We've got an order from a university robotics lab for a six-wheeled planetary rover. They have an indoor Mars yard with dry sand, dust and loose stones, and they want to train and test navigation software there without a map. Expect to build about one a year, and expect the lab to repair it with hand tools.

It should weigh 40 kg and carry 5 kg of extra gear on top. Keep it within 1.2 m wide, 1.25 m long with the wheels pointing any way, and 1.2 m tall. With a 150 mm stone under any one wheel the others must stay on the ground, and the body needs 200 mm clear beneath it. It climbs 30 degrees, does 0.5 m/s on the flat and turns on the spot without ploughing the sand, because slipping wheels spoil their position data. They want 12 N m at each driven wheel, and at any axis that steers one. It runs on 24 V, with an hour's driving per charge. A stop button must cut all drives but leave the computer running.

The lab supplies some kit. The stereo camera is 175 x 43 x 30 mm with a 1/4-20 thread underneath; it must sit at least 0.9 m up and see the ground just ahead. A tracking camera, 108 x 24.5 x 12.5 mm with two M3 threads 50 mm apart, looks forward. The computer is 105 x 105 x 65 mm and takes 19 V. The 12 V router is 124 x 200 mm with M3 threads 120 mm apart, and its antennas need open air. We have the usual prototype shop: machining, welding, sheet metal, printing, moulding, woodwork and composites, plus outside foundries, extruders, platers, heat treaters and board makers.

## Design

**What the ground does to six wheels**

I start with the loads. My mass tally comes to about 46 kg, already over the 40 kg asked, so I size for 46 plus the 5 kg payload: 51 × 9.81 = 500 N. A 30° climb needs 250 N of push. On wheels of 103 mm radius that is 26 N m in all, or 4.3 N m each. My worst corner is one wheel carrying half the rover, 250 N, while sliding sideways at a grip of 0.8, which adds 200 N at the ground.

A rigid chassis would leave wheels hanging over a 150 mm stone. Sprung arms would need at least 150 mm of travel, and the load would shift as the springs moved. I choose a rocker-bogie. On each side a rocker carries the front wheel at one end and a two-wheel bogie at the other. The front axle is 603 mm ahead of the bogie pivot, so a 150 mm stone tilts the rocker by asin(150/603) = 14°. The body takes half of that, leaving about 7° at the rocker pivot, which allows 20°. Under a middle wheel the same stone tilts the 411 mm bogie 21° one way and the rocker 9° the other, which makes 30° at the bogie's pivot, of 42° allowed.

Something must make the body take that half. A bevel differential would need a shaft from side to side through the battery and electronics bay, and would fill the pivots that I want for cables. So a bar swings flat on top of the body, with a link from each end to a 120 mm lever on each rocker. With 275 mm half-arms, 20° at the rocker moves the bar 8.6°. The body (15.5 kg, taken at its middle, 115 mm behind the rocker axis) and the payload (312 mm behind it) make 33 N m, so each link carries 33/(2 × 0.12) = 137 N. That bends the two 2 mm plates round the printed core at about 26 MPa beside their screw holes, a tenth of 6061-T6's yield, so they are ample.

**Turning without slip**

Skid steering saves four motors, and 12 N m per wheel would probably turn the rover. It would also drag wheels sideways through the sand, which is exactly what the lab rules out. I steer the four corner wheels. A spin on the spot needs 47° to 49° of lock; I give ±90°. Each steering axis passes through the wheel's centre, so turning doesn't swing the wheel round a stone. Scrubbing a 132 mm wide wheel under 250 N takes about 0.8 × 250 × 0.132/4 = 6.6 N m, against 12.

One bought unit drives all ten axes: a 24 V, 85 W brushless motor with a 62:1 planetary head, giving 12 N m and 336°/s. At the wheel that is 5.86 rad/s × 0.103 m = 0.60 m/s. At 12 N m the 4 mm key presses on the aluminium hub with about 86 MPa (2,000 N over 16 × 1.45 mm).

The gearhead's own shaft shouldn't carry the rover. Each output gets a sealed crossed roller bearing, 30 × 55 × 10, good for 176 N m of tilt. The steering bearing sits 277 mm above the ground, so 200 N sideways makes 55 N m. The hub floats on the shaft and key, which then pass only torque, and a felt ring keeps sand out. The mounts are turned, with pilot and bearing seat bored in one chucking.

**Legs, heat and material**

The drive lies inside the wheel and sticks out inboard, so each leg must curl round the wheel's inner edge. At one rover a year, patterns or moulds for these legs aren't worth making, and milling them from solid removes most of the block. I print them in PETG on their sides or backs, so that the layers follow the curve. PETG softens not far above a hot motor's temperature. The piece that sleeves each wheel's gearhead is therefore finned aluminium, serving as stub axle and heat sink, and the controllers lower their current before a motor case reaches 65 °C.

Printed plastic also creeps under screws. Bolts in the laps and clamps get only 0.4 N m: about 500 N each, or 10 MPa under the washers. Wheels and forks are screwed down on steel sleeves, which take full preload.

The rockers are long and thin, so they are welded from 6061 tube, 30 × 3. The front tube sees 320 N (250 up and 200 sideways) at 319 mm, or 102 N m, and its slant adds up to 17 N m of the wheel's tilt. Over a section of 1,565 mm³ that is 76 MPa. With 60 N m of twist it becomes about 83 MPa, against roughly 100 MPa in the softened weld zone. The same load on a rear wheel brings the rear tube to about 92 MPa, which is a thin margin, to be worked out again with the mass of the wheel brakes I call for below, and with fatigue at the welds, which neither sum covers. If it falls short, the tubes need a thicker wall.

The tyre is moulded urethane rubber with 20 chevrons. Its grip of 0.8 on stone covers the 0.58 that a 30° slope needs.

**Body and cables**

The body is 444 × 650 × 210 mm: 1.2 mm sheet on a frame of 20 mm slotted profile. The sheet keeps dust and stones off and the profile takes the loads. A 6 mm plate on each side spreads the rocker's load to the upper and lower rails. The battery lies under a hinged front lid, with the controllers, converters and computer on a tray behind it.

Five motor cables go to each side. Run outside, they would cross two moving joints among stones. I make the rocker axle hollow with a 22 mm bore; five 6 mm cables bundle to about 16 mm. Three go on through a hollow bogie pin. Their 14 × 8 mm plugs measure 16.1 mm corner to corner and pass its 17 mm windows.

The stereo camera sits on a leaning tube mast, 1,012 mm up and tilted 35° down, so its centre line meets the ground about 0.75 m ahead of the front wheels. The tracking camera is screwed to the front wall and the router to the front lid.

The stop button drops the contactor and the controllers' torque. Relays then short the wheel motors, while the computer stays on its own supply.

**Building and mending it**

The rockers are welded first and their bearing seats bored afterwards. The upper frame takes the side walls and the bar. The lower frame, with tray and battery, slides in from the rear like a drawer. Each drive is built on the bench, then the bogies are bolted up and slid onto their pins and the rockers onto their axles. Cables are threaded last. A wheel comes off with six screws.

**Where it stands against the brief**

- Mass 40 kg: missed, at about 46 kg. The ten gearmotors alone weigh 13 kg. Their 12 N m is asked for, so my question to the lab is whether it can take 46 kg plus brakes.
- Payload 5 kg: the drives and links are sized for it. Loose gear could slide off on a slope, so the rear lid has four M4 clinch nuts, 280 × 88 mm apart, to bolt it to. The lid's sag is to be tested.
- Width 1.2 m: met, 1,038 mm over the middle wheels' screw heads.
- Length 1.25 m: met, 1,055 mm straight and about 1,125 mm with the forks turned fore and aft.
- Height 1.2 m: met, under 1,070 mm over the camera's lead.
- Stone of 150 mm: met by the joint ranges; climbing onto it is to be tested.
- Clearance 200 mm: met, 265 mm under the screw heads.
- Slope 30°: torque and grip suffice on stone; loose sand is to be tested.
- Speed 0.5 m/s: met on rated speed, 0.60 m/s.
- Turning on the spot: met by the steering range; slip in sand is to be tested.
- Torque 12 N m: not shown. All ten gearheads are rated at just 12, the felt rings' drag comes off that, and heat rules it out for hours on end. Torque and time must be measured at the wheels and the steering axes; if they fall short, a stronger gearmotor is needed.
- An hour's driving: climbing 30° at 0.5 m/s takes 125 W. At an assumed 65% efficiency that is 8 A, plus 3 A for electronics, so 15 Ah lasts 1.4 h. The wheel brakes will shorten that; all six together must draw well under the 4 A that a full hour leaves them. To be tested.
- Stop and 24 V: met by the circuit; one 24 V battery feeds everything, and a stop cuts all ten drives but not the computer.
- Camera height 0.9 m: met, 1,012 mm. How near it sees the ground depends on its field of view, which the lab must give.
- Lab's kit: met for the cameras' threads and for the router, whose antennas stand in open air. The computer is drawn with mounting ears; the lab must confirm them, or it needs a bracket.
- Dust: the wheel, steering, rocker and bogie bearings are sealed, but the rod ends are open and the body is louvred. They need boots and filter mats, which the model lacks; to be tested.
- Repair with hand tools: met for bolted parts; a damaged rocker needs a welder, so a finished spare for each side goes with the rover.

Some weak spots stay open, and the first two are hazards. There are no holding brakes, so after a stop the rover creeps on steep slopes, by my estimate 30 mm/s at 35°. It could run into someone, so the six wheel motors must get spring-applied brakes that hold the loaded rover there with torque to spare; they add length, current and mass, which have to be worked out. The model below has no such brakes yet, and it stays unreleased until they are fitted, the bogie wheels' limit that follows is set and the lab has accepted the mass. On a steep climb a bogie can tip onto its stop, landing with perhaps 80 N m. That could crush a hand, so the controllers must limit the bogie wheels' push; the limit has to be worked out, and may cost climbing in sand. The thin rocker bearings are only 37 mm apart; a full sideways slide with the load on a rear wheel puts about 4 kN on one of them, above its static rating of about 2.9 kN. A heavier size must replace them, such as the 6006 with about 8 kN, in a larger hub. The front tube clamps hold about 24 N m by friction, and printed pegs must take the rest of the 60 N m. That is 1.3 kN each, or about 39 MPa against the tube's 3 mm wall, too near PETG's yield of about 50, so the pegs must be metal. The front lid has no latch; it has corner holes for two screws, but no nuts under them yet. Threading the last plug past four cables will be slow. Bearings, pegs and lid must be changed before release, and all of these go on the first rover's test list.

design.py (build123d, millimetres) builds the pieces and their assembly, and ends with product, the parts list, where each made piece names the folder of its shop programs. Its other words: bodies: what moves as one, the first standing still; joins: how the copies of a body hold; joints: a tree, each at 0 in the pose drawn; stops: copies that meet at the end of a range; loops: pins that close a linkage; rolls: how it runs on the floor; cables: drawn only; order: each copy with the way it comes from, and how far; show: about six seconds of the product at work; along: threaded on before the wire is fixed; yearly: how many are made in a year; spec: the ratings, loads, sizes and flows of such a product; drives: what moves each axis; tools: tool points with their payload. Part 1 of 4:

FILE: design.py
"""Six-wheeled rocker-bogie research rover. The louvred front looks toward -y; +x is the rover's left side."""

import functools
import math

from build123d import *


# Axes, with the suspension as it stands on level ground
WHEEL_R, WHEEL_W = 103, 132
CORNER_X, MIDDLE_X = 385, 447
FRONT_Y, REAR_Y = -438, 411
ROCKER_Y, ROCKER_Z = -108, 370
BOGIE_Y, BOGIE_Z = 165, 309
LEVER, LINK_X, BAR_Y = 120, 275, 76
BAR_Z, LINK_L = ROCKER_Z + LEVER, BAR_Y - ROCKER_Y
ROCKER_SWING, BOGIE_SWING, STEER_SWING, BAR_SWING = 20, 42, 90, 9

# Fasteners
CLEAR = {3: 3.4, 4: 4.5, 5: 5.5, 6: 6.6}
CAP_HEAD = {3: (5.5, 2.5), 4: (7, 3), 5: (8.5, 4), 6: (10, 5), 6.35: (9.5, 4.8)}  # across, key
BUTTON_HEAD = {3: (5.7, 2), 4: (7.6, 2.5), 5: (9.5, 3), 6: (10.5, 4)}
NUT = {3: (5.5, 2.4, 4), 4: (7, 3.2, 5), 5: (8, 4.7, 6.2), 6: (10, 5.2, 7)}  # across flats, height, with nylon ring
INSERT_L = {3: 6, 4: 8, 5: 10}  # slim heat-set inserts, for a hole 1 over the thread
CLINCH = {3: (4.2, 6.3, 1.5), 4: (5.4, 7.9, 2)}  # hole, across, height
TIGHT, SEAT_TIGHT, DOWEL_TIGHT = 0.08, 0.02, 0.03  # interference: the axle and bearings in PETG, bearings in aluminium, dowels
WASHER_T, JAM_NUT = 1.6, 3  # M6
CAPTIVE_D, CAPTIVE_T, NUT_FLANGE, NUT_FLANGE_T = 9, 0.8, 10, 0.8  # M4: a screw's captive washer and a nut's flange
LIMITER_HOLE, LIMITER_D, LIMITER_BORE, LIMITER_SEAM = 6, 6.05, 4.4, 0.5  # sleeves that take an M4 screw's preload in a print
CLIP_GROOVE, CLIP_W, CLIP_T = 28.6, 1.6, 1.5  # DIN 471 30 x 1.5

# Gearmotor, mount and output bearing, measured from the gearhead's face along the shaft
MOTOR_D, GEARHEAD_L, GEARMOTOR_L = 56, 58, 123
PILOT_D, FACE_BOLTS, FACE_WALL, FACE_RECESS, MOTOR_THREAD = 28, (45, 4, 45), 3, 9, 10
SHAFT_D, SHAFT_SHOULDER, SHAFT_END = 12, 3, 27
KEY, KEY_L, KEY_AT, KEY_FLOOR, KEYWAY_TO = 4, 20, 15, 3.5, 7.8  # DIN 6885 A 4 x 4
SOCKET_AT, SOCKET_DEEP, PLUG_W, PLUG_T, PLUG_H = -112, 6, 14, 8, 12
MOTOR_BORE, NOSE_L, NOSE_BEARING_AT = 56.6, 23, 10
NOSE_BEARING, ROLLER_VEE = (30, 41.6, 42.6, 55, 10), 2.7
RETAINER_AT, RETAINER_BOLTS, RETAINER_THREAD = NOSE_BEARING_AT + NOSE_BEARING[4], (65, 6, 30), 9
MOUNT_D, MOUNT_END, MOUNT_SHOULDER_BORE = 72, RETAINER_AT - 0.1, 47  # the seat is short, so that the retainer nips the outer ring
CARRIER_D, CARRIER_BORE, CARRIER_SEAT, CARRIER_SPIGOT = 61, 56.2, -53, 4  # a wheel's mount sleeves the gearhead, on heat-conducting paste
CARRIER_FLANGE_D, CARRIER_FLANGE_T, CARRIER_BOLTS = 89, 5, (80, 6, 30)
FIN_T, FIN_GAP = 2, 6
FIN_GAPS = range(CARRIER_SEAT + CARRIER_FLANGE_T, FACE_WALL, FIN_T + FIN_GAP)
HUB_START, HUB_BORE = 6, 12.1  # the hub floats on shaft and key, which pass only torque
HUB_SHOULDER_D, HUB_D, HUB_BACK, HUB_FACE, HUB_BOLTS = 36, 54, 28, 34, (42, 6, 0)
SPIGOT_D, SPIGOT_END, HUB_RECESS_D = 22, 36.5, 16
FELT_D, FELT_BORE, FELT_T = MOUNT_SHOULDER_BORE + 0.6, HUB_SHOULDER_D - 0.8, HUB_BACK - RETAINER_AT  # as cut; squeezed 11% between hub and retainer
LUG_W, LUG_R, LUG_ROOT = 9, 34, 4.5  # the steering stop: the coupling's lug meets a dowel 2 degrees past each end of the range
STOP_PIN_D, STOP_PIN_L, STOP_PIN_AT, STOP_R, STOP_ANGLE = 5, 30, 3, 32, 105
TORQUE, SPEED = 12, 336  # N m and degrees a second after 62:1

# Wheel
CHEVRONS, CHEVRON_H, CHEVRON_W, CHEVRON_SWEEP = 20, 4, 4.5, 36
CHEVRON_DRAFT = 28  # the flanks slope, so that a mould of four segments lets go
CROWN, TREAD_WALL, LIP_R = 5, 3, 90
RIM_R, RIM_W, RIM_WALL, RIM_KEY = WHEEL_R - CHEVRON_H - TREAD_WALL, 100, 3, (1.2, 8)  # a key's height and width; it runs out in the crown
RIM_RIB_R, RIM_RIB_W = 88.5, 4  # the drum has a hoop at its middle and at each edge
SPOKES, SPOKE_W, DISC_R, WHEEL_FACE, WEB_T = 8, 17, 39, 67, 6
DRIVE_AT = WHEEL_FACE - WEB_T - HUB_FACE

# Fork, from the wheel's centre
FORK_W, FORK_TOP, FORK_UNDER, FORK_EDGE = 66, 155, 124, 4
CROOK_X, CROOK_R, THROAT_X, THROAT_R = -65, 62, -60, 18
HOOD_END, HOOD_UNDER, GUSSET_TOP, GUSSET_FOOT = -96, 18, 78, 30
LEG_EYE_FROM, LEG_EYE_TO, LEG_EYE_BACK_D, LEG_EYE_D, LEG_EYE_LAND = -62, DRIVE_AT + CARRIER_SEAT, 74, 92, 14  # the round end of a leg, which the wheel carrier is screwed to
FLUE_R, FLUE_W, FLUE_H, FLUE_FROM, FORK_GRIP = 38, 24, 50, 130, 24
VENT_ANGLE, VENT_W, VENT_H, CABLE_GROOVE = 186, 16, 12, (6, 1)
TIE_ANGLES, TIE_R, TIE_W, TIE_T = (140, 174), 6.4, 3.6, 1.2

# Steering tower
TOWER_D, TOWER_H, CAP_H, CAP_SCREW_R, CAP_FLOOR = 78, 84, 83, 34, 6
TOWER_Z = WHEEL_R + FORK_TOP + HUB_FACE - NOSE_L
TOWER_SOCKET, CAP_WALL = MOUNT_D + 0.1, 3.5
CAP_WINDOW, CAP_TIE_ANGLE, CAP_TIE_PITCH = (22, 44), 52, 18
SENSOR_R, SENSOR_D, SENSOR_L, SENSOR_TIP, BOSS_FROM, BOSS_TO = 53, 12, 60, -5, 18, 49
KNUCKLE_W, KNUCKLE_H, KNUCKLE_Z, KNUCKLE_NOSE, CLAMP_FROM, CLAMP_GAP = 46, 66, 33, 128, 48, 0.8
KNUCKLE_BOLTS = [(64 + 20 * k, z) for k in range(4) for z in (-21, 21)]

# Rocker
TUBE_D, TUBE_WALL, TUBE_X, TUBE_END, PEG_AT, PEG_D = 30, 3, 315, 62, 104, 12
ROCKER_HUB_D, ROCKER_HUB_X, ROCKER_HUB_L, ROCKER_SPAN, HUB_PORT = 50, 250, 87, 44, 24
PIVOT_BEARING = (30, 34.2, 37.8, 42, 7)  # 6806
PIVOT_BORE, PIVOT_SHOULDER_BORE = 22, 38.5  # five motor cables pass
BLOCK_D, BLOCK_T, BLOCK_BOLTS, AXLE_SEAT_D, AXLE_HEAD_D, AXLE_HEAD_L = 90, 20, (70, 6, 0), 34, 39, 8
ROCKER_STOP_R, ROCKER_STOP_D, ROCKER_STOP_L = 35, 10, 40
PLATE_W, PLATE_H, PLATE_T, PLATE_SCREW = 100, 204, 6, 35
LEVER_T, LEVER_R, LEVER_HOLES, EYE_R, EYE_HOLE, CLEVIS_GAP = 3, 39, (46, 84), 10, 6.3, 12.2
HUB_COPE, PIN_COPE, AXLE_HOLE = 19, 10, 39.3  # the tubes are sawn this far short of the axes
PIN_D, PIN_X, PIN_L, PIN_PORT, PIN_WINDOW = 35, 293, 137, 21, 17
COLLAR_D, COLLAR_L = 45, 12
FINGER_W, FINGER_R, FINGER_RING_R, FINGER_T, FINGER_GAP = 12, 32, 23, 8, 4

# Bogie
ARM_W, ARM_H, ARM_EDGE, KNEE_R, KNEE_REACH = 64, 54, 4, 37, 107
DUCT_W, DUCT_H, CHAMBER_R = 28, 36, 29
REAR_LAP, FRONT_LAP, LAP_GAP = (46, 185), 36, 0.3
LAP_ROOT_R = 6  # where the rear tower's tongue begins
REAR_BOLTS, FRONT_BOLTS, BOLT_ROW, NUT_POCKET = [56 + 20 * k for k in range(7)], [45 + 17 * k for k in range(6)], 21, 6
ARM_WINDOW, ARM_WINDOW_AT, ARM_WINDOW_Z = (16, 20, 5), 202, 7  # length, height and corner radius; the rear corner's cables leave inboard
REAR_SEAM, FRONT_SEAM, SEAM = 126, 87, 0.8

# Differential
BAR_R, BAR_T, BAR_HUB_D, BAR_SPIGOT_D, BAR_HUB_L = 27, 2, 30, 24, 17
BAR_BOLTS = [(x, y) for x, half in ((60, 15), (120, 12), (175, 9), (245, 5.5)) for y in (-half, half)]
BAR_BEARING = (6, 10.2, 10.6, 19, 6)  # 626
CLEVIS_W, CLEVIS_FRONT, CLEVIS_THROAT, CLEVIS_BACK, CLEVIS_TOP, CLEVIS_SCREW, CLEVIS_SEAT = 38, -64, -33, 20, 21, 11, 15
BALL_D, BALL_W, ROD_END_L, ROD_END_THREAD = 12.7, 12, 30, 12
ROD_D, ROD_L, ROD_THREAD = 6, 144, 20

# Body
BODY_W, BODY_L, BODY_H, BODY_Y, BODY_Z = 444, 650, 210, 7, 372
SHEET, BEND_R, RIM_FLANGE, FLOOR_FLANGE, CORNER_GAP = 1.2, 1.2, 36, 21, 0.2
BODY_FRONT, BODY_REAR = BODY_Y - BODY_L / 2, BODY_Y + BODY_L / 2
BODY_TOP, FLOOR_Z = BODY_Z + BODY_H / 2, BODY_Z - BODY_H / 2 + SHEET
LOUVRE_L, LOUVRE_W, LOUVRE_H = 106, 24, 9  # a mouth passes the tracking camera's plug
LOUVRES = [(x, 45 - 28 * k) for x in (-77, 77) for k in range(4)]
PROFILE, PROFILE_R, SLOT, LIP, SLOT_DEEP, CORE_HOLE, END_THREAD = 20, 1.5, 6, 1.6, 6.1, 4.2, 14  # 20 x 20, slot 6
RAIL_IN = SHEET + PROFILE / 2
RAIL_X, RAIL_L, CROSS_L = BODY_W / 2 - RAIL_IN, BODY_L - 2 * SHEET - 3, BODY_W - 2 * SHEET - 2 * PROFILE
LOWER_Z, UPPER_Z = FLOOR_Z + RAIL_IN, BODY_TOP - RAIL_IN
END_CROSS = [BODY_FRONT + RAIL_IN, BODY_REAR - RAIL_IN]
BAR_CROSS = [28, BAR_Y]
LOWER_CROSS = [*END_CROSS, ROCKER_Y]
SIDE_SCREWS, END_SCREWS, RIM_SCREWS = [-270, -85, 100, 285], [-165, 0, 165], [-185, 185]
RAIL_BORE, RAIL_BORE_DEEP = 9.5, 6.1
MEMBER_HOLES = [(-CLEVIS_SCREW, CLEAR[5]), (0, CLEAR[6]), (CLEVIS_SCREW, CLEAR[5])]
FLOOR_SCREWS = [(x, y) for x in (-RAIL_X, RAIL_X) for y in SIDE_SCREWS] + [(x, y) for x in END_SCREWS for y in END_CROSS]
BELLY_SCREWS = [(-70, ROCKER_Y), (70, ROCKER_Y)]
PLATE_SCREWS = [(x, z - ROCKER_Z) for x in (-PLATE_SCREW, PLATE_SCREW) for z in (LOWER_Z, UPPER_Z)] + [(0, UPPER_Z - ROCKER_Z)]
LID_IN, LID_FRONT, HINGE_Y, LID_GAP = 18, BODY_FRONT + 26, 6, 2.5
LID_SCREW_IN, LID_SCREWS, LID_SEAM, LID_LIP = 28.5, [52, 100, 128, 288], 112, 12  # the seam behind the bar
HINGE_L, HINGE_W, HINGE_T, HINGE_KNUCKLE, HINGE_X, HINGE_HOLES, HINGE_ROW = 180, 32, 1, 4.5, 113, (-60, 0, 60), 9.1
LID_SCREW_SEATS = [(side * (BODY_W / 2 - LID_SCREW_IN), y) for side in (1, -1) for y in LID_SCREWS]
MIDDLE_LID_SCREWS, REAR_LID_SCREWS = [at for at in LID_SCREW_SEATS if at[1] < LID_SEAM], [at for at in LID_SCREW_SEATS if at[1] > LID_SEAM]
LID_LIP_L, LID_CORNER_HOLE = BODY_W - 2 * RIM_FLANGE - 2, LID_FRONT + 18
PAYLOAD_NUTS = [(x, y) for x in (-140, 140) for y in (160, 248)]  # M4, in the rear lid
RIVETS_X, RIVET_HOLE, LID_SWING = [side * HINGE_X + x for side in (1, -1) for x in HINGE_HOLES], 3.3, 104
BLISTER_Y, BLISTER_Z, BLISTER_W, BLISTER_H, BLISTER_T, BLISTER_WALL = 62, 374, 168, 166, 24, 2.4
BLISTER_SCREWS = [(x, z) for x in (-72, 72) for z in (-50, 50)]
BLISTER_MOUTHS, BLISTER_LOUVRE_L, BLISTER_LOUVRE_H = (14, -14, -42), 86, 8
FAN, FAN_T, FAN_PITCH, FAN_BORE, FAN_Y = 60, 15, 50, 57, 85
GROMMET, MAST_GROMMET, SIDE_GROMMET, REAR_GROMMET_Z = (16, 12), (25, 19), (30, 438), 350  # waist and bore of the two grommets, and their places
PANEL_Y, TOGGLE_Z, USB_Z, USB_PITCH = 206, (377, 352, 327), 302, 28
METERS = {"Battery meter": (433, 56, 28), "Voltmeter": (402, 34, 20)}  # height, bezel's width and height
METER_RIM, METER_DEEP, TOGGLE_DEEP, TOGGLE_TAGS, USB_DEEP, STOP_DEEP = 1.5, 20, 14, (-4.7, 0), 24, 47
STOP_BUTTON, CHARGE_SOCKET = (-130, 400), (130, 400)  # on the rear wall

# Mast and cameras
MAST_Y, MAST_Z, MAST_LEAN, MAST_FROM, MAST_TO, MAST_WALL = 354, 483, 19, -75, 521, 1.5
SLEEVE_D, FOOT_BOLTS, HEAD_AT, HEAD_BOLT, HEAD_D = 46, (-18, -58), 489, 505, 43
FOOT_W, FOOT_H, FOOT_T, FOOT_SCREW_X, FOOT_SCREW_Z = 76, 86, 7.5, 30, (UPPER_Z, LOWER_Z)
FOOT_L, FOOT_RIB_W, FOOT_RIB_H = MAST_Z - LOWER_Z + 9, 10, 45
FOOT_FLATS, HEAD_FLATS, MAST_SOCKET = 42, 39, 30.3
STEREO, STEREO_Y, STEREO_Z, STEREO_TILT, STEREO_BASE, STEREO_PLUG = (175, 43, 30), 152, 1012, 35, 120, 38
CRADLE_W, CRADLE_FLOOR, LENS_D, USB_PLUG_L = 82, 10, 20, 24
HEAD_SLOT = (20, 11)  # it passes a moulded USB A plug of 16 x 8
TRACKER, TRACKER_Z, TRACKER_PITCH, TRACKER_OFF, TRACKER_TIE_X, TIE_SLOT_IN = (108, 24.5, 12.5), 434, 50, 3, 34, 23.5
TRACKER_SCREWS, TIE_SLOT = [(way * TRACKER_PITCH / 2, TRACKER_Z - BODY_Z) for way in (-1, 1)], (6, 3)

# On the lid
ROUTER, ROUTER_AT, ROUTER_TURN, ROUTER_SCREWS = (124, 200, 26), (-138, -138), -8, (-60, 60)
ANTENNAS, ANTENNA_X, ANTENNA_H = (-80, -52, 52, 80), -73, 162
ROUTER_PORTS, ROUTER_PORT_Z = (-18, -36), 13
GAMEPAD_AT = (-10, -205)

# Electronics
TRAY_Z = LOWER_Z + PROFILE / 2
TRAY_SCREWS = [(x, y) for x in (-RAIL_X, RAIL_X) for y in (-24, 132, 290)] + [(-110, ROCKER_Y), (110, ROCKER_Y), (0, END_CROSS[1])]
CONTROLLER_X, CONTROLLER_Y, CONTROLLER, CONTROLLER_SOCKET = 140, [-50 + 52 * k for k in range(5)], (70, 42, 22), 24
CONTROLLER_PORTS, PORT_H, TERMINAL_X, BATTERY_PORT = ((-26, 0), (-2, -12), (-2, 12), (-14, 0)), 8, 12, 76
CONVERTER_Y, CONVERTER = 245, (58, 56, 22)
CONTACTOR_AT, CONTACTOR = (42, -72), (40, 36, 44)
FUSE_AT, FUSE = (-42, -72), (48, 24, 24)
SHUNT_AT, SHUNT = (CONTROLLER_X, 198), (70, 30, 30)
WHEEL_CONTROLLERS = {"rear": 0, "middle": 2, "front": 3}
EAR, EAR_T = 6, 3  # a unit's screws lie this far beyond its case
COMPUTER_Y, COMPUTER = 235, (105, 105, 65)
BOARD_Y, BOARD, STANDOFF_L = 55, (176, 210, 1.6), 8
BOARD_HOLES = [(x, y) for x in (-79, 79) for y in (-83, 22, 98)] + [(66, -33.5), (-66, -28.5), (0, 76), (0, -58)]
BOARD_POSTS = {"battery +": (-10, -95), "to contactor": (10, -95), "battery -": (-10, -75), "from contactor": (10, -75)}
BOARD_EDGE_X, BOARD_FRONT_Y, BOARD_SHUNT_Y, BOARD_OUTLETS, BOARD_BRAKES = 80, -95, 9, [-71 + 16 * k for k in range(5)], (38, 58, 78)
BOARD_AUX_Y, BOARD_AUX = 97, dict(zip(("12 V", "19 V", "meters", "logic", "stop loop", "torque off", "coil"), range(-42, 43, 14)))
BATTERY, BATTERY_Y = (130, 177, 70), (END_CROSS[0] + ROCKER_Y) / 2
STRAP_T, STRAP_W, STRAP_FOOT, STRAP_STUD, STRAP_Y = 1.5, 24, 24, 80, (BATTERY_Y - 45, BATTERY_Y + 45)
PAD, PAD_SQUEEZED = (120, 20, 3), 2
STRAP_STUDS, STRAP_HOLE = [(x, y) for x in (-STRAP_STUD, STRAP_STUD) for y in STRAP_Y], 4.8

ON = (Align.CENTER, Align.CENTER, Align.MIN)
UNDER = (Align.CENTER, Align.CENTER, Align.MAX)
X, Y, Z = Vector(1, 0, 0), Vector(0, 1, 0), Vector(0, 0, 1)


def seat(at, z, x=None):
    """A place whose z axis points along z."""
    return Plane(origin=at, x_dir=x, z_dir=z).location


def polar(radius, angle, about=(0, 0)):
    return about[0] + radius * math.cos(math.radians(angle)), about[1] + radius * math.sin(math.radians(angle))


def ring(bolts, z=0):
    """Places on a bolt circle, which is given as diameter, count and first angle."""
    pcd, count, start = bolts
    return [Pos(*polar(pcd / 2, start + 360 / count * k), z) for k in range(count)]


def outline(points, plane=Plane.XZ):
    """A closed sketch through points; on XZ it is the half section of a round piece."""
    with BuildSketch(plane) as sketch:
        with BuildLine():
            Polyline(*points, close=True)
        make_face()
    return sketch.sketch


# Frames of the left side that pieces and assembly share
FORK_DRIVE = seat((DRIVE_AT, 0, 0), X, Y)
TOWER_DRIVE = seat((0, 0, NOSE_L), -Z, Y)
MOTOR_SOCKET = seat((MOTOR_D / 2, 0, SOCKET_AT), X, Z)
KEY_SEAT = seat((KEY_FLOOR, 0, KEY_AT), X, Z)
CONTROLLER_PLUG = Pos(CONTROLLER_SOCKET, 0, CONTROLLER[2])
TRACKER_PLUG = seat((-TRACKER[0] / 2, 0, TRACKER[2] / 2), -X, Y)
CROOK_CENTRE = (CROOK_X, FORK_TOP - CROOK_R)
*FORK_TIES, FORK_VENT = [Pos(CROOK_CENTRE[0], 0, CROOK_CENTRE[1]) * Rot(0, -angle, 0) * Pos(CROOK_R, 0, 0) for angle in (*TIE_ANGLES, VENT_ANGLE)]
COUPLING_SCREWS = [Pos(0, 0, TOWER_Z - WHEEL_R) * TOWER_DRIVE * place for place in ring(HUB_BOLTS, HUB_FACE + FORK_GRIP)]
STOP_PINS, TARGET_SEAT = [Pos(*polar(STOP_R, way * STOP_ANGLE)) for way in (-1, 1)], Pos(-SENSOR_R, 0, FORK_TOP)
CAP_SCREWS = [Rot(0, 0, angle) * Pos(CAP_SCREW_R, 0, 0) for angle in (90, 180, 270)]
CAP_SEAT = Pos(0, 0, TOWER_H) * Rot(0, 0, 90)
COLLAR_SCREWS = [Pos(0, 0, (COLLAR_L + 1) / 2) * Rot(0, 0, angle) * Rot(0, 90, 0) for angle in (135, 225)]
TUBE_ROOT = Vector(TUBE_X, ROCKER_Y, ROCKER_Z)
FRONT_LEG = TUBE_ROOT - Vector(CORNER_X, FRONT_Y, TOWER_Z + KNUCKLE_Z)
REAR_LEG = TUBE_ROOT - Vector(TUBE_X, BOGIE_Y, BOGIE_Z)
KNUCKLE = seat((0, 0, KNUCKLE_Z), FRONT_LEG.cross(Z).cross(FRONT_LEG), FRONT_LEG)
ALONG_KNUCKLE = seat((0, 0, 0), Z, (FRONT_LEG.X, FRONT_LEG.Y, 0))  # the front tower has its length along x
FRONT_TUBE = seat((0, 0, KNUCKLE_Z), FRONT_LEG.cross(X).cross(FRONT_LEG), FRONT_LEG)
SPLAY = FRONT_LEG.get_angle(X) - 90
HUB_PORTS = [Vector(-leg.Y, -leg.Z, -leg.X).normalized() for leg in (FRONT_LEG, REAR_LEG)]
PIN_WINDOWS = [Vector(polar(1, angle)) for angle in (60, 180, 300)]
SHIN = Vector(0, BOGIE_Y, BOGIE_Z - WHEEL_R)
FRONT_ARM = seat((0, 0, 0), X.cross(SHIN), -X)  # from the bogie's pivot: y toward the middle axle, z out of the arm's top
MIDDLE_LEG = seat(Vector(MIDDLE_X - CORNER_X, 0, 0) - SHIN, SHIN, X)
REAR_TOWER = Pos(0, REAR_Y - BOGIE_Y, TOWER_Z - BOGIE_Z) * Rot(0, 0, 180)
ALONG_ARM, ALONG_SHIN = Rot(0, 0, 90), Rot(0, -90, 0)  # the rear tower and the middle leg have their length along x
FINGER = seat((-ARM_W / 2, 0, 0), -X, Y - SHIN.normalized())
REAR_BOLT_SEATS = [Pos(x, y, ARM_H / 2) for x in (-BOLT_ROW, BOLT_ROW) for y in REAR_BOLTS]
FRONT_BOLT_SEATS = [FRONT_ARM * Pos(x, y, ARM_H / 2) for x in (-BOLT_ROW, BOLT_ROW) for y in FRONT_BOLTS]
FLIP = Rot(180, 0, 0)
LAP_NUT = Pos(0, 0, NUT_POCKET - ARM_H) * FLIP
MAST = Pos(0, MAST_Y, MAST_Z) * Rot(MAST_LEAN, 0, 0)
STEREO_SEAT = Pos(0, STEREO_Y, STEREO_Z) * Rot(STEREO_TILT, 0, 0) * Pos(0, 0, -STEREO[2] / 2)
HEAD_PORT = Pos(0, 5, MAST_TO - HEAD_AT - 5) * Rot(-40, 0, 0)
ROUTER_SEAT = Pos(*ROUTER_AT, SHEET) * Rot(0, 0, ROUTER_TURN)
FRONT_WALL, REAR_WALL = seat((0, BODY_FRONT, BODY_Z), -Y, X), seat((0, BODY_REAR, BODY_Z), Y, -X)
SIDE_WALL = {side: seat((side * BODY_W / 2, BODY_Y, BODY_Z), X * side, Y * side) for side in (1, -1)}
CONTROLLER_SEATS = [seat((side * CONTROLLER_X, y, 0), Z, X * side) for side in (1, -1) for y in CONTROLLER_Y]
TRAY_UNITS = [((side * CONTROLLER_X, y), CONTROLLER) for side in (1, -1) for y in CONTROLLER_Y]
TRAY_UNITS += [((side * CONTROLLER_X, CONVERTER_Y), CONVERTER) for side in (1, -1)] + [(CONTACTOR_AT, CONTACTOR), (FUSE_AT, FUSE), (SHUNT_AT, SHUNT), ((0, COMPUTER_Y), COMPUTER)]
TRAY_NUTS = [(x + way * (size[0] / 2 + EAR), y) for (x, y), size in TRAY_UNITS for way in (-1, 1)]


def stepped(steps, start=0, edge=0.5):
    """Profile (radius, z) through steps of (diameter, z at which it ends), with a lead-in at each end; a bore takes a negative edge."""
    points, z = [], start
    for diameter, end in steps:
        ramp = 1 if points and abs(points[-1][0] - diameter / 2) < 0.5 else 0  # a slight step is a taper
        points += [(diameter / 2, z + ramp), (diameter / 2, end)]
        z = end
    (first, _), (last, _) = points[0], points[-1]
    return [(first - edge, start), (first, start + abs(edge)), *points[1:-1], (last, z - abs(edge)), (last - edge, z)]


# Turned pieces: outside and bore
HUB_PROFILE, COUPLING_PROFILE = [(stepped([(NOSE_BEARING[0] + SEAT_TIGHT / 2, RETAINER_AT), (HUB_SHOULDER_D, HUB_BACK), (flange, HUB_FACE), (SPIGOT_D, SPIGOT_END)], HUB_START),
                                  stepped([(HUB_BORE, HUB_BACK), (HUB_RECESS_D, SPIGOT_END)], HUB_START, -0.4)) for flange in (HUB_D, 2 * LUG_R)]
MOUNT_BORE = [(PILOT_D + 0.03, FACE_WALL), (MOUNT_SHOULDER_BORE, NOSE_BEARING_AT), (NOSE_BEARING[3] + 0.02, MOUNT_END)]  # pilot and bearing seat are bored in one chucking
MOUNT_PROFILE = (stepped([(MOUNT_D, MOUNT_END)]), stepped(MOUNT_BORE, 0, -0.4))
CARRIER_PROFILE = (stepped([(CARRIER_D, CARRIER_SEAT), (CARRIER_FLANGE_D, FIN_GAPS[0]), (MOUNT_D, MOUNT_END)], CARRIER_SEAT - CARRIER_SPIGOT),
                   stepped([(CARRIER_BORE, 0), *MOUNT_BORE], CARRIER_SEAT - CARRIER_SPIGOT, -0.4))
AXLE_SHOULDER = ROCKER_HUB_X - BODY_W / 2 - PLATE_T
CLIP_AT = AXLE_SHOULDER + ROCKER_SPAN
AXLE_PROFILE = (stepped([(AXLE_HEAD_D, 0), (AXLE_SEAT_D + TIGHT, BLOCK_T - 1), (AXLE_SEAT_D - 0.4, AXLE_SHOULDER), (PIVOT_BEARING[0], CLIP_AT + 4.5)], -AXLE_HEAD_L),
                stepped([(PIVOT_BORE, CLIP_AT + 4.5)], -AXLE_HEAD_L, -1))
BLOCK_PROFILE = ([(BLOCK_D / 2 - 0.5, 0), (BLOCK_D / 2, 0.5), (BLOCK_D / 2, BLOCK_T - 4), (BLOCK_D / 2 - 4, BLOCK_T)], stepped([(AXLE_SEAT_D, BLOCK_T)], 0, -0.6))
LEVER_AT = LINK_X - ROCKER_HUB_X
ROCKER_HUB_PROFILE = (stepped([(ROCKER_HUB_D, LEVER_AT - CLEVIS_GAP / 2), (ROCKER_HUB_D + 4, LEVER_AT + CLEVIS_GAP / 2), (ROCKER_HUB_D, ROCKER_HUB_L)]),
                      stepped([(PIVOT_BEARING[3] - SEAT_TIGHT, PIVOT_BEARING[4]), (PIVOT_SHOULDER_BORE, ROCKER_SPAN - PIVOT_BEARING[4]), (PIVOT_BEARING[3] - SEAT_TIGHT, ROCKER_SPAN), (PIVOT_BEARING[3] + 0.5, ROCKER_HUB_L)], 0, -0.5))
PIN_SHOULDER = CORNER_X - ARM_W / 2 - PIN_X
PIN_PROFILE = (stepped([(PIN_D, PIN_SHOULDER), (PIVOT_BEARING[0], PIN_SHOULDER + ARM_W), (PIVOT_BEARING[0] - 0.06, PIN_L)]), stepped([(PIVOT_BORE, PIN_L)], 0, -0.5))
COLLAR_PROFILE = ([(PIN_D / 2, 0), (PIN_D / 2, 1), *stepped([(COLLAR_D, COLLAR_L)], 1)], stepped([(PIVOT_BEARING[0], COLLAR_L)], 0, -0.4))
BAR_HUB_PROFILE = (stepped([(BAR_SPIGOT_D - 0.2, -CLEVIS_GAP / 2), (BAR_HUB_D, CLEVIS_GAP / 2), (BAR_SPIGOT_D - 0.2, BAR_HUB_L / 2)], -BAR_HUB_L / 2, 0.3),
                   stepped([(BAR_BEARING[3] - SEAT_TIGHT / 2, BAR_BEARING[4] - BAR_HUB_L / 2), (13, BAR_HUB_L / 2 - BAR_BEARING[4]), (BAR_BEARING[3] - SEAT_TIGHT / 2, BAR_HUB_L / 2)], -BAR_HUB_L / 2, -0.3))


def half_section(profile):
    outside, bore = profile
    return outline([*outside, *bore[::-1]])


def in_frame(piece, frame):
    with BuildPart() as turned:
        with Locations(frame.inverse()):
            add(piece)
    return turned.part


def mirrored(piece):
    """The right-hand twin of a left-hand piece."""
    with BuildPart() as twin:
        mirror(piece, about=Plane.XZ)
    return twin.part


# ---------------------------------------------------------------- Wheels and drives

def barrel(radius):
    """Half section of the crowned wheel, radius at its middle."""
    with BuildSketch(Plane.XZ) as section:
        with BuildLine():
            ThreePointArc((radius - CROWN, -WHEEL_W / 2), (radius, 0), (radius - CROWN, WHEEL_W / 2))
            Polyline((radius - CROWN, WHEEL_W / 2), (0, WHEEL_W / 2), (0, -WHEEL_W / 2), (radius - CROWN, -WHEEL_W / 2))
        make_face()
    return section.sketch


def drum():
    """The rim's crowned outside, with the grooves that key the tread to it"""
    with BuildPart() as solid:
        revolve(barrel(RIM_R), Axis.Z)
        Cylinder(WHEEL_R, RIM_W, mode=Mode.INTERSECT)
        with PolarLocations(RIM_R, SPOKES):
            Box(2 * RIM_KEY[0], RIM_KEY[1], RIM_W, mode=Mode.SUBTRACT)
    return solid.part


def tread_form():
    """The crowned barrel with its chevrons, solid."""
    with BuildPart() as chevron:
        for out in (0, 0.5, 1):
            radius, along, high = WHEEL_R - CHEVRON_H / 2 - CROWN * out ** 2, CHEVRON_SWEEP * (0.5 - out), CHEVRON_H + 2
            with BuildSketch(Plane.XY.offset(out * WHEEL_W / 2)):
                with Locations((math.sqrt(radius ** 2 - along ** 2), along)):
                    Trapezoid(CHEVRON_W + high * math.tan(math.radians(CHEVRON_DRAFT)), high, 90 - CHEVRON_DRAFT, rotation=-90)
        loft()
        mirror(about=Plane.XY)
    with BuildPart() as form:
        with PolarLocations(0, CHEVRONS, 180 / CHEVRONS):
            add(chevron.part)
        revolve(barrel(WHEEL_R), Axis.Z, mode=Mode.INTERSECT)
        revolve(barrel(WHEEL_R - CHEVRON_H), Axis.Z)
    return form.part


def make_tread():
    with BuildPart() as tread:
        add(tread_form())
        Hole(LIP_R)
        add(drum(), mode=Mode.SUBTRACT)
    return tread.part


def make_rim():
    outer, root = RIM_R - 2, WHEEL_FACE - 14
    with BuildPart() as spoke:
        with BuildSketch(Plane.XZ) as side:
            Polygon((DISC_R - 4, WHEEL_FACE), (DISC_R - 4, root), (45, root), (outer, -9), (outer, 11), (56, WHEEL_FACE), align=None)
            fillet(side.vertices().group_by(Axis.Y)[-1].sort_by(Axis.X)[-1], 16)
        extrude(amount=SPOKE_W / 2, both=True)
    inner = RIM_R - RIM_WALL
    hollow = [(0, RIM_W / 2), (RIM_RIB_R, RIM_W / 2), (inner - 2, RIM_W / 2 - 6), (inner, RIM_RIB_W / 2 + 5), (RIM_RIB_R, RIM_RIB_W / 2)]
    with BuildPart() as rim:
        add(drum())
        revolve(outline([*hollow, *[(r, -z) for r, z in hollow[::-1]]]), Axis.Z, mode=Mode.SUBTRACT)
        with Locations((0, 0, WHEEL_FACE)):
            Cylinder(DISC_R, 22, align=UNDER)
        with PolarLocations(0, SPOKES):
            add(spoke.part)
        with Locations((0, 0, DRIVE_AT + HUB_BACK)):
            Cylinder(MOUNT_D / 2 + 1, 20, align=UNDER, mode=Mode.SUBTRACT)  # skirt over the carrier's nose, against sand
        with Locations((0, 0, WHEEL_FACE - WEB_T)):
            Cylinder(HUB_D / 2 + 0.5, 20, align=UNDER, mode=Mode.SUBTRACT)
            Cylinder(SPIGOT_D / 2 + 0.15, 3, align=ON, mode=Mode.SUBTRACT)
        with Locations((0, 0, WHEEL_FACE)):
            Hole(3, 1.5)
        with Locations(*ring(HUB_BOLTS, WHEEL_FACE)):
            Hole(LIMITER_HOLE / 2, WEB_T)
    return rim.part


def groove(bottom, start, width):
    """Half section of a groove round a turned piece."""
    return outline([(bottom / 2, start), (bottom, start), (bottom, start + width), (bottom / 2, start + width)])


def output_flange(profile):
    with BuildPart() as flange:
        revolve(half_section(profile), Axis.Z)
        revolve(groove(CLIP_GROOVE, NOSE_BEARING_AT - CLIP_W, CLIP_W), Axis.Z, mode=Mode.SUBTRACT)
        with Locations((KEYWAY_TO / 2, 0, HUB_START)):
            Box(KEYWAY_TO, KEY, SPIGOT_END, align=ON, mode=Mode.SUBTRACT)
        with Locations(*ring(HUB_BOLTS, HUB_FACE)):
            Hole(2)  # tapped M4
    return flange.part


def make_wheel_hub():
    return output_flange(HUB_PROFILE)


def make_steering_coupling():
    with BuildPart() as coupling:
        add(output_flange(COUPLING_PROFILE))
        with BuildSketch() as plan:
            Circle(HUB_D / 2)
            Rectangle(HUB_D, LUG_W, align=(Align.MIN, Align.CENTER))  # stop lug
            fillet(plan.vertices().filter_by(lambda v: 0 < v.X < LUG_R), LUG_ROOT)
        extrude(amount=SPIGOT_END, mode=Mode.INTERSECT)
    return coupling.part


def drive_mount(profile):
    with BuildPart() as mount:
        revolve(half_section(profile), Axis.Z)
        with Locations(*ring(FACE_BOLTS, MOUNT_END)):
            CounterBoreHole(CLEAR[5] / 2, FACE_RECESS / 2, MOUNT_END - FACE_WALL, MOUNT_END)
    return mount.part


def make_steering_mount():
    with BuildPart() as mount:
        add(drive_mount(MOUNT_PROFILE))
        with Locations(*ring(RETAINER_BOLTS)):
            Hole(CLEAR[3] / 2)
        with Locations(*STOP_PINS):
            Hole((STOP_PIN_D - SEAT_TIGHT) / 2)  # reamed
    return mount.part


def make_wheel_carrier():
    """The wheel's stub axle, and the heat sink of its gearmotor."""
    with BuildPart() as carrier:
        add(drive_mount(CARRIER_PROFILE))
        for start in FIN_GAPS:
            revolve(groove(CARRIER_D, start, FIN_GAP), Axis.Z, mode=Mode.SUBTRACT)
        with Locations(*ring(RETAINER_BOLTS, MOUNT_END)):
            Hole(1.5, RETAINER_THREAD)  # tapped M3
        with Locations(*ring(CARRIER_BOLTS)):
            Hole(CLEAR[4] / 2)
    return carrier.part


def make_bearing_retainer():
    with BuildPart() as retainer:
        Cylinder(MOUNT_D / 2 - 0.25, NOSE_L - RETAINER_AT, align=ON)
        Hole(MOUNT_SHOULDER_BORE / 2)
        with Locations(*ring(RETAINER_BOLTS)):
            Hole(CLEAR[3] / 2)
        with BuildSketch():
            with Locations(*[Rot(0, 0, way * STOP_ANGLE) * Pos(STOP_R + 5, 0) for way in (-1, 1)]):
                SlotCenterToCenter(10, STOP_PIN_D + 0.5)  # notches for the steering's stop dowels
        extrude(amount=NOSE_L, mode=Mode.SUBTRACT)
    return retainer.part


def make_felt_ring():
    with BuildPart() as felt:
        Cylinder(FELT_D / 2, FELT_T, align=ON)
        Hole(FELT_BORE / 2)
    return felt.part


def crook(reach, width):
    """The curved leg that passes round the wheel's inboard edge, from x = reach above the wheel down to the eye round the motor."""
    throat = (THROAT_X, FORK_UNDER - THROAT_R)
    with BuildPart() as leg:
        with BuildSketch(Plane.XZ):
            with BuildLine():
                Polyline((THROAT_X, FORK_UNDER), (reach, FORK_UNDER), (reach, FORK_TOP), (CROOK_X, FORK_TOP))
                back = CenterArc(CROOK_CENTRE, CROOK_R, 90, 120)
                inside = CenterArc(throat, THROAT_R, 90, 112)
                slope = PolarLine(back @ 1, HOOD_END - (back @ 1).X, -60, length_mode=LengthMode.HORIZONTAL)
                belly = PolarLine(inside @ 1, ((inside @ 1).Y - GUSSET_TOP) / math.sin(math.radians(68)), -68)
                Polyline(slope @ 1, (HOOD_END, HOOD_UNDER), (LEG_EYE_TO - 1, HOOD_UNDER), (LEG_EYE_TO - 1, GUSSET_FOOT), belly @ 1)  # a gusset runs the eye's whole length
            make_face()
        extrude(amount=width / 2, both=True)
        flanks = leg.faces().filter_by(Axis.Y).edges()
        fillet([e for e in flanks if e.center().Z > HOOD_UNDER + 1 and abs(e.center().X - reach) > 1], FORK_EDGE)
        with Locations(seat((LEG_EYE_TO - LEG_EYE_LAND, 0, 0), X, -Z)):
            Cylinder(LEG_EYE_D / 2, LEG_EYE_LAND, align=ON)
            Cone(LEG_EYE_BACK_D / 2, LEG_EYE_D / 2, LEG_EYE_TO - LEG_EYE_LAND - LEG_EYE_FROM, align=UNDER)
        with Locations(seat((LEG_EYE_TO, 0, 0), X, -Z)):
            CounterSinkHole(CARRIER_D / 2 + 0.15, CARRIER_D / 2 + 1, counter_sink_angle=90)  # it centres the carrier, and leaves air round the motor
        with Locations(*[FORK_DRIVE * place for place in ring(CARRIER_BOLTS, CARRIER_SEAT)]):
            Hole(2.5, INSERT_L[4] + 2)
    return leg.part


def fork_flue():
    """The hollow of the crook, by which the motor's warm air rises to the vent"""
    with BuildPart() as flue:
        with BuildLine(Plane.XZ) as path:
            bow = CenterArc(CROOK_CENTRE, FLUE_R, FLUE_FROM, 210 - FLUE_FROM)
            PolarLine(bow @ 1, CROOK_R, -60)
        x, z = polar(FLUE_R, FLUE_FROM, CROOK_CENTRE)
        with BuildSketch(Plane(Pos(x, 0, z) * Rot(0, -FLUE_FROM, 0))) as section:
            Rectangle(FLUE_W, FLUE_H)
            chamfer(section.vertices(), FLUE_W / 2 - 1)  # gabled, so that it prints without supports
        sweep(path=path.line)
    return flue.part


def make_fork():
    with BuildPart() as head:
        with BuildSketch(Plane.YZ) as section:
            with Locations((0, FORK_UNDER)):
                Rectangle(FORK_W / 2, FORK_TOP - FORK_UNDER, align=(Align.MAX, Align.MIN))
            fillet(section.vertices().group_by(Axis.X)[0], FORK_EDGE)
        revolve(axis=Axis.Z, revolution_arc=180)
    with BuildPart() as tunnel:
        Cylinder(TIE_R + TIE_T + 1, TIE_W + 1.2)
        Hole(TIE_R)
    with BuildPart() as fork:
        add(crook(0, FORK_W))
        add(head.part)
        add(fork_flue(), mode=Mode.SUBTRACT)
        with Locations(FORK_VENT):
            Box(2 * (CROOK_R - FLUE_R), VENT_W, VENT_H, mode=Mode.SUBTRACT)
        with BuildSketch(Plane.XZ):
            SlotArc(CenterArc(CROOK_CENTRE, CROOK_R, FLUE_FROM, VENT_ANGLE - FLUE_FROM, mode=Mode.PRIVATE), 2 * CABLE_GROOVE[1])
        extrude(amount=CABLE_GROOVE[0] / 2, both=True, mode=Mode.SUBTRACT)
        with Locations((0, 0, FORK_TOP)):
            Hole(SPIGOT_D / 2 + 0.15, 3)  # pilot for the coupling
        with Locations(*COUPLING_SCREWS):
            Cylinder(LIMITER_HOLE / 2, FORK_GRIP, align=UNDER, mode=Mode.SUBTRACT)
            Cylinder(CAPTIVE_D / 2 + 0.5, FORK_TOP - FORK_UNDER - FORK_GRIP, align=ON, mode=Mode.SUBTRACT)
        with Locations(TARGET_SEAT):
            Hole(2.5, INSERT_L[4] + 3)
        with Locations(*FORK_TIES):
            add(tunnel.part, mode=Mode.SUBTRACT)
    return fork.part


# ---------------------------------------------------------------- Steering towers

def tower_shell():
    with BuildPart() as shell:
        Cylinder(TOWER_D / 2, TOWER_H, align=ON)
        chamfer(shell.edges().group_by(Axis.Z)[0], 0.6)
        with BuildSketch(Plane.XY.offset(BOSS_FROM)):
            with Locations((0, -SENSOR_R / 2)):
                SlotCenterToCenter(SENSOR_R, 22, rotation=90)  # boss for the homing sensor
        extrude(amount=BOSS_TO - BOSS_FROM)
    return shell.part


def tower_room():
    """What is hollow in a tower: the motor's bore, the socket of its mount, and the holes for inserts and sensor."""
    with BuildPart() as room:
        revolve(outline([(0, 0), *stepped([(TOWER_SOCKET, NOSE_L), (MOTOR_BORE, TOWER_H)], 0, -0.4), (0, TOWER_H)]), Axis.Z)
        with Locations(*[CAP_SEAT * place for place in CAP_SCREWS], *[TOWER_DRIVE * place for place in ring(RETAINER_BOLTS)]):
            Cylinder(2, INSERT_L[3] + 2, align=UNDER)
        with Locations((0, -SENSOR_R, 0)):
            Cylinder(SENSOR_D / 2 + 0.2, TOWER_H, align=ON)
    return room.part


@functools.cache
def knuckle():
    """The block that grips the front rocker tube; x runs from the steering axis up the tube."""
    with BuildPart() as peg:
        Cylinder(PEG_D / 2 - 0.25, 2 * TUBE_WALL + 4)
        chamfer(peg.edges().filter_by(GeomType.CIRCLE), 1)
    with BuildPart() as block:
        for along, width, height, radius in ((0, KNUCKLE_W, KNUCKLE_H, 7), (10, 45, 63, 10), (21, 42, 53, 14), (30, 36, 38, 17)):
            with BuildSketch(Plane.YZ.offset(KNUCKLE_NOSE + along)):
                RectangleRounded(width, height, radius)
        loft()
        with BuildSketch(Plane.YZ.offset(KNUCKLE_NOSE)):
            RectangleRounded(KNUCKLE_W, KNUCKLE_H, 7)
        extrude(amount=20 - KNUCKLE_NOSE)
        with Locations(seat((TUBE_END, 0, 0), X)):
            Cylinder(TUBE_D / 2, KNUCKLE_NOSE, align=ON, mode=Mode.SUBTRACT)
            Cylinder(TUBE_D / 2 - TUBE_WALL, 21, align=UNDER, mode=Mode.SUBTRACT)
        with Locations(seat((TUBE_END - 11, 0, 0), Y, X)):
            Box(18, 20, KNUCKLE_W, align=ON, mode=Mode.SUBTRACT)  # the cables leave inboard
        with Locations(*[seat((x, 0, z), Y) for x, z in KNUCKLE_BOLTS]):
            Hole(CLEAR[4] / 2)
        with Locations(*[KNUCKLE.inverse() * FRONT_TUBE * Pos(PEG_AT, 0, way * TUBE_D / 2) for way in (-1, 1)]):
            add(peg.part)  # pegs clock the tube
    return block.part


@functools.cache
def make_left_front_tower():
    with BuildPart() as tower:
        with Locations(KNUCKLE):
            add(knuckle())
            with Locations((CLAMP_FROM - LAP_GAP, CLAMP_GAP / 2, 0)):
                Box(2 * KNUCKLE_NOSE, KNUCKLE_W, 2 * KNUCKLE_H, align=(Align.MIN, Align.MAX, Align.CENTER), mode=Mode.SUBTRACT)
        add(tower_shell())
        add(tower_room(), mode=Mode.SUBTRACT)
    return in_frame(tower.part, ALONG_KNUCKLE)


def make_right_front_tower():
    return mirrored(make_left_front_tower())


@functools.cache
def make_left_tube_clamp():
    with BuildPart() as clamp:
        add(knuckle())
        with Locations((CLAMP_FROM, -CLAMP_GAP / 2, 0)):
            Box(2 * KNUCKLE_NOSE, KNUCKLE_W, 2 * KNUCKLE_H, align=(Align.MIN, Align.MAX, Align.CENTER), mode=Mode.INTERSECT)
    return clamp.part


def make_right_tube_clamp():
    return mirrored(make_left_tube_clamp())


def make_tower_cap():
    window_z = NOSE_L - SOCKET_AT - TOWER_H - 8
    with BuildPart() as cap:
        Cylinder(TOWER_D / 2, CAP_H, align=ON, rotation=(0, 0, 135))
        fillet(cap.edges().group_by(Axis.Z)[-1], 3)
        with BuildSketch():  # air round the motor, and a rib behind each flute
            Circle(TOWER_D / 2 - CAP_WALL)
            with Locations(*CAP_SCREWS):
                Rectangle(11, 13, mode=Mode.SUBTRACT)
        extrude(amount=CAP_H - CAP_WALL, mode=Mode.SUBTRACT)
        with BuildSketch(Plane.XY.offset(CAP_FLOOR)):
            with Locations(*[place * Pos(5, 0, 0) for place in CAP_SCREWS]):
                SlotCenterToCenter(10, 7.4)  # flutes down to the screws
        extrude(amount=CAP_H, mode=Mode.SUBTRACT)
        with Locations(*CAP_SCREWS):
            Hole(CLEAR[3] / 2)
        with BuildSketch(Plane.YZ):
            with Locations((0, window_z)):
                RectangleRounded(*CAP_WINDOW, 2)  # window for the motor's plug
        extrude(amount=TOWER_D, mode=Mode.SUBTRACT)
        with Locations(*[seat((0, 0, window_z + high * CAP_TIE_PITCH / 2), polar(1, way * CAP_TIE_ANGLE)) for way in (-1, 1) for high in (-1, 1)]):
            Cylinder(2, TOWER_D, align=ON, mode=Mode.SUBTRACT)  # holes for cable ties
    return cap.part


# ---------------------------------------------------------------- Bogie, about its pivot

def bogie_beam():
    """The whole angled beam, from which knee, rear tower and middle leg are cut."""
    turn = -math.degrees(math.atan2(SHIN.Z, -SHIN.Y))
    with BuildPart() as beam:
        with BuildSketch(Plane.YZ) as side:
            Rectangle(REAR_Y - BOGIE_Y, ARM_H, align=(Align.MIN, Align.CENTER))
            with Locations(Rot(0, 0, turn)):
                Rectangle(SHIN.length - FORK_UNDER, ARM_H, align=(Align.MIN, Align.CENTER))
            Circle(KNEE_R)
            fillet([v for v in side.vertices() if abs(math.hypot(v.X, v.Y) - KNEE_R) < 0.1], 16)
        extrude(amount=ARM_W / 2, both=True)
        fillet([e for e in beam.faces().filter_by(Axis.X).edges() if abs(e.length - ARM_H) > 0.01], ARM_EDGE)
        with BuildSketch(Plane(seat((0, REAR_SEAM, 0), Y, X)), Plane(FRONT_ARM * seat((0, FRONT_SEAM, 0), Y, X))):  # a seam runs round each arm, as a groove
            Rectangle(ARM_W + 1, ARM_H + 1)
            RectangleRounded(ARM_W - SEAM, ARM_H - SEAM, ARM_EDGE - SEAM / 2, mode=Mode.SUBTRACT)
        extrude(amount=SEAM, mode=Mode.SUBTRACT)
    return beam.part


@functools.cache
def bogie_room():
    """Cable ducts, bolt holes and nut pockets of the beam"""
    with BuildPart() as room:
        Cylinder(CHAMBER_R, DUCT_W, rotation=(0, 90, 0))
        Box(DUCT_W, ARM_WINDOW_AT + ARM_WINDOW[0] / 2, DUCT_H, align=(Align.CENTER, Align.MIN, Align.CENTER))
        with BuildSketch(Plane.YZ):
            with Locations((ARM_WINDOW_AT, ARM_WINDOW_Z)):
                RectangleRounded(*ARM_WINDOW)
        extrude(amount=-ARM_W)
        with Locations(FRONT_ARM):
            Box(DUCT_W, FRONT_BOLTS[-1] - 10, DUCT_H, align=(Align.CENTER, Align.MIN, Align.CENTER))
            with Locations((0, FRONT_BOLTS[2], 0)):
                Box(20, 44, ARM_H, align=UNDER)  # the middle drive's cable leaves underneath
        with Locations(*REAR_BOLT_SEATS, *FRONT_BOLT_SEATS):
            Cylinder(CLEAR[4] / 2, ARM_H, align=UNDER)
            with Locations(LAP_NUT):
                Cylinder(NUT_FLANGE / 2 + 1.25, NUT_POCKET + 1, align=ON)
    return room.part


def lap(start, gap):
    """The lower half of an arm from start outward, which belongs to the tower or the leg."""
    with BuildPart() as half:
        with Locations((0, start + gap, 0)):
            Box(2 * ARM_W, REAR_Y, ARM_H / 2 + 1, align=(Align.CENTER, Align.MIN, Align.MAX))
        with Locations((0, REAR_LAP[1] + gap, 0)):
            Box(2 * ARM_W, TOWER_D, ARM_H, align=(Align.CENTER, Align.MIN, Align.MIN))
        fillet(half.edges().filter_by(Axis.X).sort_by_distance((0, REAR_LAP[1], 0))[0], LAP_ROOT_R)
    return half.part

@functools.cache
def make_left_bogie_knee():
    seat_r, deep = (PIVOT_BEARING[3] - TIGHT) / 2, PIVOT_BEARING[4]
    apex = (0, FINGER_W / 2 / math.cos(math.radians(BOGIE_SWING)))
    with BuildPart() as knee:
        add(bogie_beam())
        with Locations(FINGER * Pos(0, 0, -ARM_EDGE)):
            Cylinder(KNEE_R, ARM_EDGE + FINGER_GAP + FINGER_T, align=ON)  # boss round the stop finger
        add(lap(REAR_LAP[0], 0), mode=Mode.SUBTRACT)
        with Locations(FRONT_ARM):
            add(lap(FRONT_LAP, 0), mode=Mode.SUBTRACT)
        add(bogie_room(), mode=Mode.SUBTRACT)
        with Locations((0, -KNEE_REACH, -KNEE_REACH)):
            Box(2 * ARM_W, REAR_Y, REAR_Y, align=(Align.CENTER, Align.MIN, Align.MIN), mode=Mode.INTERSECT)  # breaks the two corners of the front end
        with Locations(seat((ARM_W / 2, 0, 0), X), seat((-ARM_W / 2, 0, 0), -X)):
            Cylinder(PIVOT_SHOULDER_BORE / 2, ARM_W / 2, align=UNDER, mode=Mode.SUBTRACT)
            Cylinder(seat_r, deep, align=UNDER, mode=Mode.SUBTRACT)
            Cone(seat_r, seat_r + 0.5, 0.5, align=UNDER, mode=Mode.SUBTRACT)
        with BuildSketch(Plane(FINGER)):  # the pocket leaves two lugs in a closed wall, and both ends of the stop finger meet them
            Circle(FINGER_R + 1)
            with PolarLocations(0, 2):
                Polygon(apex, polar(2 * FINGER_R, BOGIE_SWING, apex), polar(2 * FINGER_R, 180 - BOGIE_SWING, apex), align=None, mode=Mode.SUBTRACT)
            Circle(FINGER_RING_R + 1)
        extrude(amount=FINGER_GAP + FINGER_T, mode=Mode.SUBTRACT)
        chamfer(knee.faces().sort_by(Axis.X)[0].inner_wires().edges(), 0.5)
    return knee.part


def make_right_bogie_knee():
    return mirrored(make_left_bogie_knee())


@functools.cache
def make_left_rear_tower():
    with BuildPart() as tower:
        add(bogie_beam())
        add(lap(REAR_LAP[0], LAP_GAP), mode=Mode.INTERSECT)
        with Locations(REAR_TOWER):
            add(tower_shell())
            add(tower_room(), mode=Mode.SUBTRACT)
        add(bogie_room(), mode=Mode.SUBTRACT)
    return in_frame(tower.part, ALONG_ARM)


def make_right_rear_tower():
    return mirrored(make_left_rear_tower())


@functools.cache
def make_left_middle_leg():
    """About the middle wheel's centre."""
    with BuildPart() as tongue:
        add(bogie_beam())
        with Locations(FRONT_ARM):
            add(lap(FRONT_LAP, LAP_GAP), mode=Mode.INTERSECT)
    inboard = CORNER_X - MIDDLE_X - ARM_W / 2
    with BuildPart() as leg:
        add(crook(THROAT_X + 5, ARM_H))
        with Locations((inboard - LAP_GAP, 0, FORK_UNDER - LAP_GAP), (THROAT_X - THROAT_R / 2, 0, FORK_UNDER - THROAT_R)):
            Box(2 * ARM_W, ARM_H, FORK_TOP, align=(Align.MIN, Align.MAX, Align.MIN), mode=Mode.SUBTRACT)  # the knee's end lies here, on a blunt lip
        with Locations(MIDDLE_LEG.inverse()):
            add(tongue.part)
            add(bogie_room(), mode=Mode.SUBTRACT)
    return in_frame(leg.part, ALONG_SHIN)


def make_right_middle_leg():
    return mirrored(make_left_middle_leg())


def make_bogie_pin():
    with BuildPart() as pin:
        revolve(half_section(PIN_PROFILE).rotate(Axis.Z, 120), Axis.Z)
        with Locations(seat((0, 0, TUBE_X - PIN_X), X)):
            Cylinder(PIN_PORT / 2, PIN_D, align=ON, mode=Mode.SUBTRACT)  # cables come in from the tube
        with Locations(*[seat((0, 0, CORNER_X - PIN_X), way) for way in PIN_WINDOWS]):
            Cylinder(PIN_WINDOW / 2, PIN_D, align=ON, mode=Mode.SUBTRACT)  # and leave into both arms
    return pin.part


def make_bogie_collar():
    with BuildPart() as collar:
        revolve(half_section(COLLAR_PROFILE), Axis.Z)
        with Locations(*COLLAR_SCREWS):
            Cylinder(3, COLLAR_D, align=ON, mode=Mode.SUBTRACT)  # tapped M6
    return collar.part


def make_stop_finger():
    with BuildPart() as finger:
        with BuildSketch() as flat:
            Circle(FINGER_RING_R)
            Rectangle(2 * FINGER_R, FINGER_W)
            fillet(flat.vertices().filter_by(lambda v: abs(abs(v.Y) - FINGER_W / 2) < 0.01), 1)
            Circle(PIN_D / 2 + 0.1, mode=Mode.SUBTRACT)
        extrude(amount=FINGER_T)
    return finger.part


# ---------------------------------------------------------------- Rocker

@functools.cache
def make_left_rocker_hub():
    with BuildPart() as hub:
        revolve(half_section(ROCKER_HUB_PROFILE).rotate(Axis.Z, 90), Axis.Z)
        with Locations(*[seat((0, 0, TUBE_X - ROCKER_HUB_X), way) for way in HUB_PORTS]):
            Cylinder(HUB_PORT / 2, ROCKER_HUB_D, align=ON, mode=Mode.SUBTRACT)  # cable ports under the tubes
    return hub.part


def make_right_rocker_hub():
    return mirrored(make_left_rocker_hub())


def make_front_rocker_tube():
    """Along x from the steering axis; its upper end is coped to the hub."""
    with BuildPart() as tube:
        with BuildSketch(Plane.YZ.offset(TUBE_END)):
            Circle(TUBE_D / 2)
            Circle(TUBE_D / 2 - TUBE_WALL, mode=Mode.SUBTRACT)
        extrude(amount=FRONT_LEG.length - HUB_COPE - TUBE_END)
        with Locations(Pos(FRONT_LEG.length, 0, 0) * Rot(0, -SPLAY, 0)):
            Hole(ROCKER_HUB_D / 2)
        with Locations((PEG_AT, 0, 0)):
            Hole(PEG_D / 2)
    return tube.part


def make_rear_rocker_tube():
    """Along x from the bogie's pivot, coped at both ends."""
    with BuildPart() as tube:
        with BuildSketch(Plane.YZ.offset(PIN_COPE)):
            Circle(TUBE_D / 2)
            Circle(TUBE_D / 2 - TUBE_WALL, mode=Mode.SUBTRACT)
        extrude(amount=REAR_LEG.length - HUB_COPE - PIN_COPE)
        with Locations(Rot(0, 0, 180)):
            Hole(PIN_D / 2)
        with Locations((REAR_LEG.length, 0, 0)):
            Hole(ROCKER_HUB_D / 2)
    return tube.part


def tapered(root, tip, length):
    """Two circles, length apart along x, and their common tangents."""
    angle = math.degrees(math.acos((root - tip) / length))
    with BuildSketch() as flat:
        with BuildLine():
            CenterArc((0, 0), root, angle, 360 - 2 * angle)
            CenterArc((length, 0), tip, -angle, 2 * angle)
            for way in (-1, 1):
                Line(polar(root, way * angle), polar(tip, way * angle, (length, 0)))
        make_face()
    return flat.sketch


def make_lever_plate():
    with BuildSketch() as notch:  # the stop dowel meets its ends
        apex = (ROCKER_STOP_D / 2 / math.sin(math.radians(ROCKER_SWING)), 0)
        Polygon(apex, polar(2 * LEVER_R, 180 - ROCKER_SWING, apex), polar(2 * LEVER_R, 180 + ROCKER_SWING, apex), align=None)
        Circle(ROCKER_STOP_R - ROCKER_STOP_D / 2 - 1, mode=Mode.SUBTRACT)
    with BuildPart() as plate:
        with BuildSketch():
            add(tapered(LEVER_R, EYE_R, LEVER))
            add(notch.sketch, mode=Mode.SUBTRACT)
            Circle(ROCKER_HUB_D / 2 + 0.1, mode=Mode.SUBTRACT)
            with Locations((LEVER, 0)):
                Circle(EYE_HOLE / 2, mode=Mode.SUBTRACT)
            with Locations(*[(x, 0) for x in LEVER_HOLES]):
                Circle(CLEAR[5] / 2, mode=Mode.SUBTRACT)
        extrude(amount=LEVER_T)
    return plate.part


def make_rocker_axle():
    with BuildPart() as axle:
        revolve(half_section(AXLE_PROFILE), Axis.Z)
        revolve(groove(CLIP_GROOVE, CLIP_AT, CLIP_W), Axis.Z, mode=Mode.SUBTRACT)
    return axle.part


def make_rocker_block():
    with BuildPart() as block:
        revolve(half_section(BLOCK_PROFILE), Axis.Z)
        with Locations(*ring(BLOCK_BOLTS)):
            Hole(CLEAR[5] / 2)
        with Locations((0, -ROCKER_STOP_R)):
            Hole((ROCKER_STOP_D - DOWEL_TIGHT) / 2)  # reamed for the stop dowel
    return block.part


def make_side_plate():
    """About the rocker's axis, y up."""
    with BuildPart() as plate:
        with BuildSketch():
            with Locations((0, BODY_Z - ROCKER_Z)):
                RectangleRounded(PLATE_W, PLATE_H, 4)
            Circle(AXLE_HOLE / 2, mode=Mode.SUBTRACT)
            with Locations(*ring(BLOCK_BOLTS), *PLATE_SCREWS):
                Circle(CLEAR[5] / 2, mode=Mode.SUBTRACT)
        extrude(amount=PLATE_T)
    return plate.part
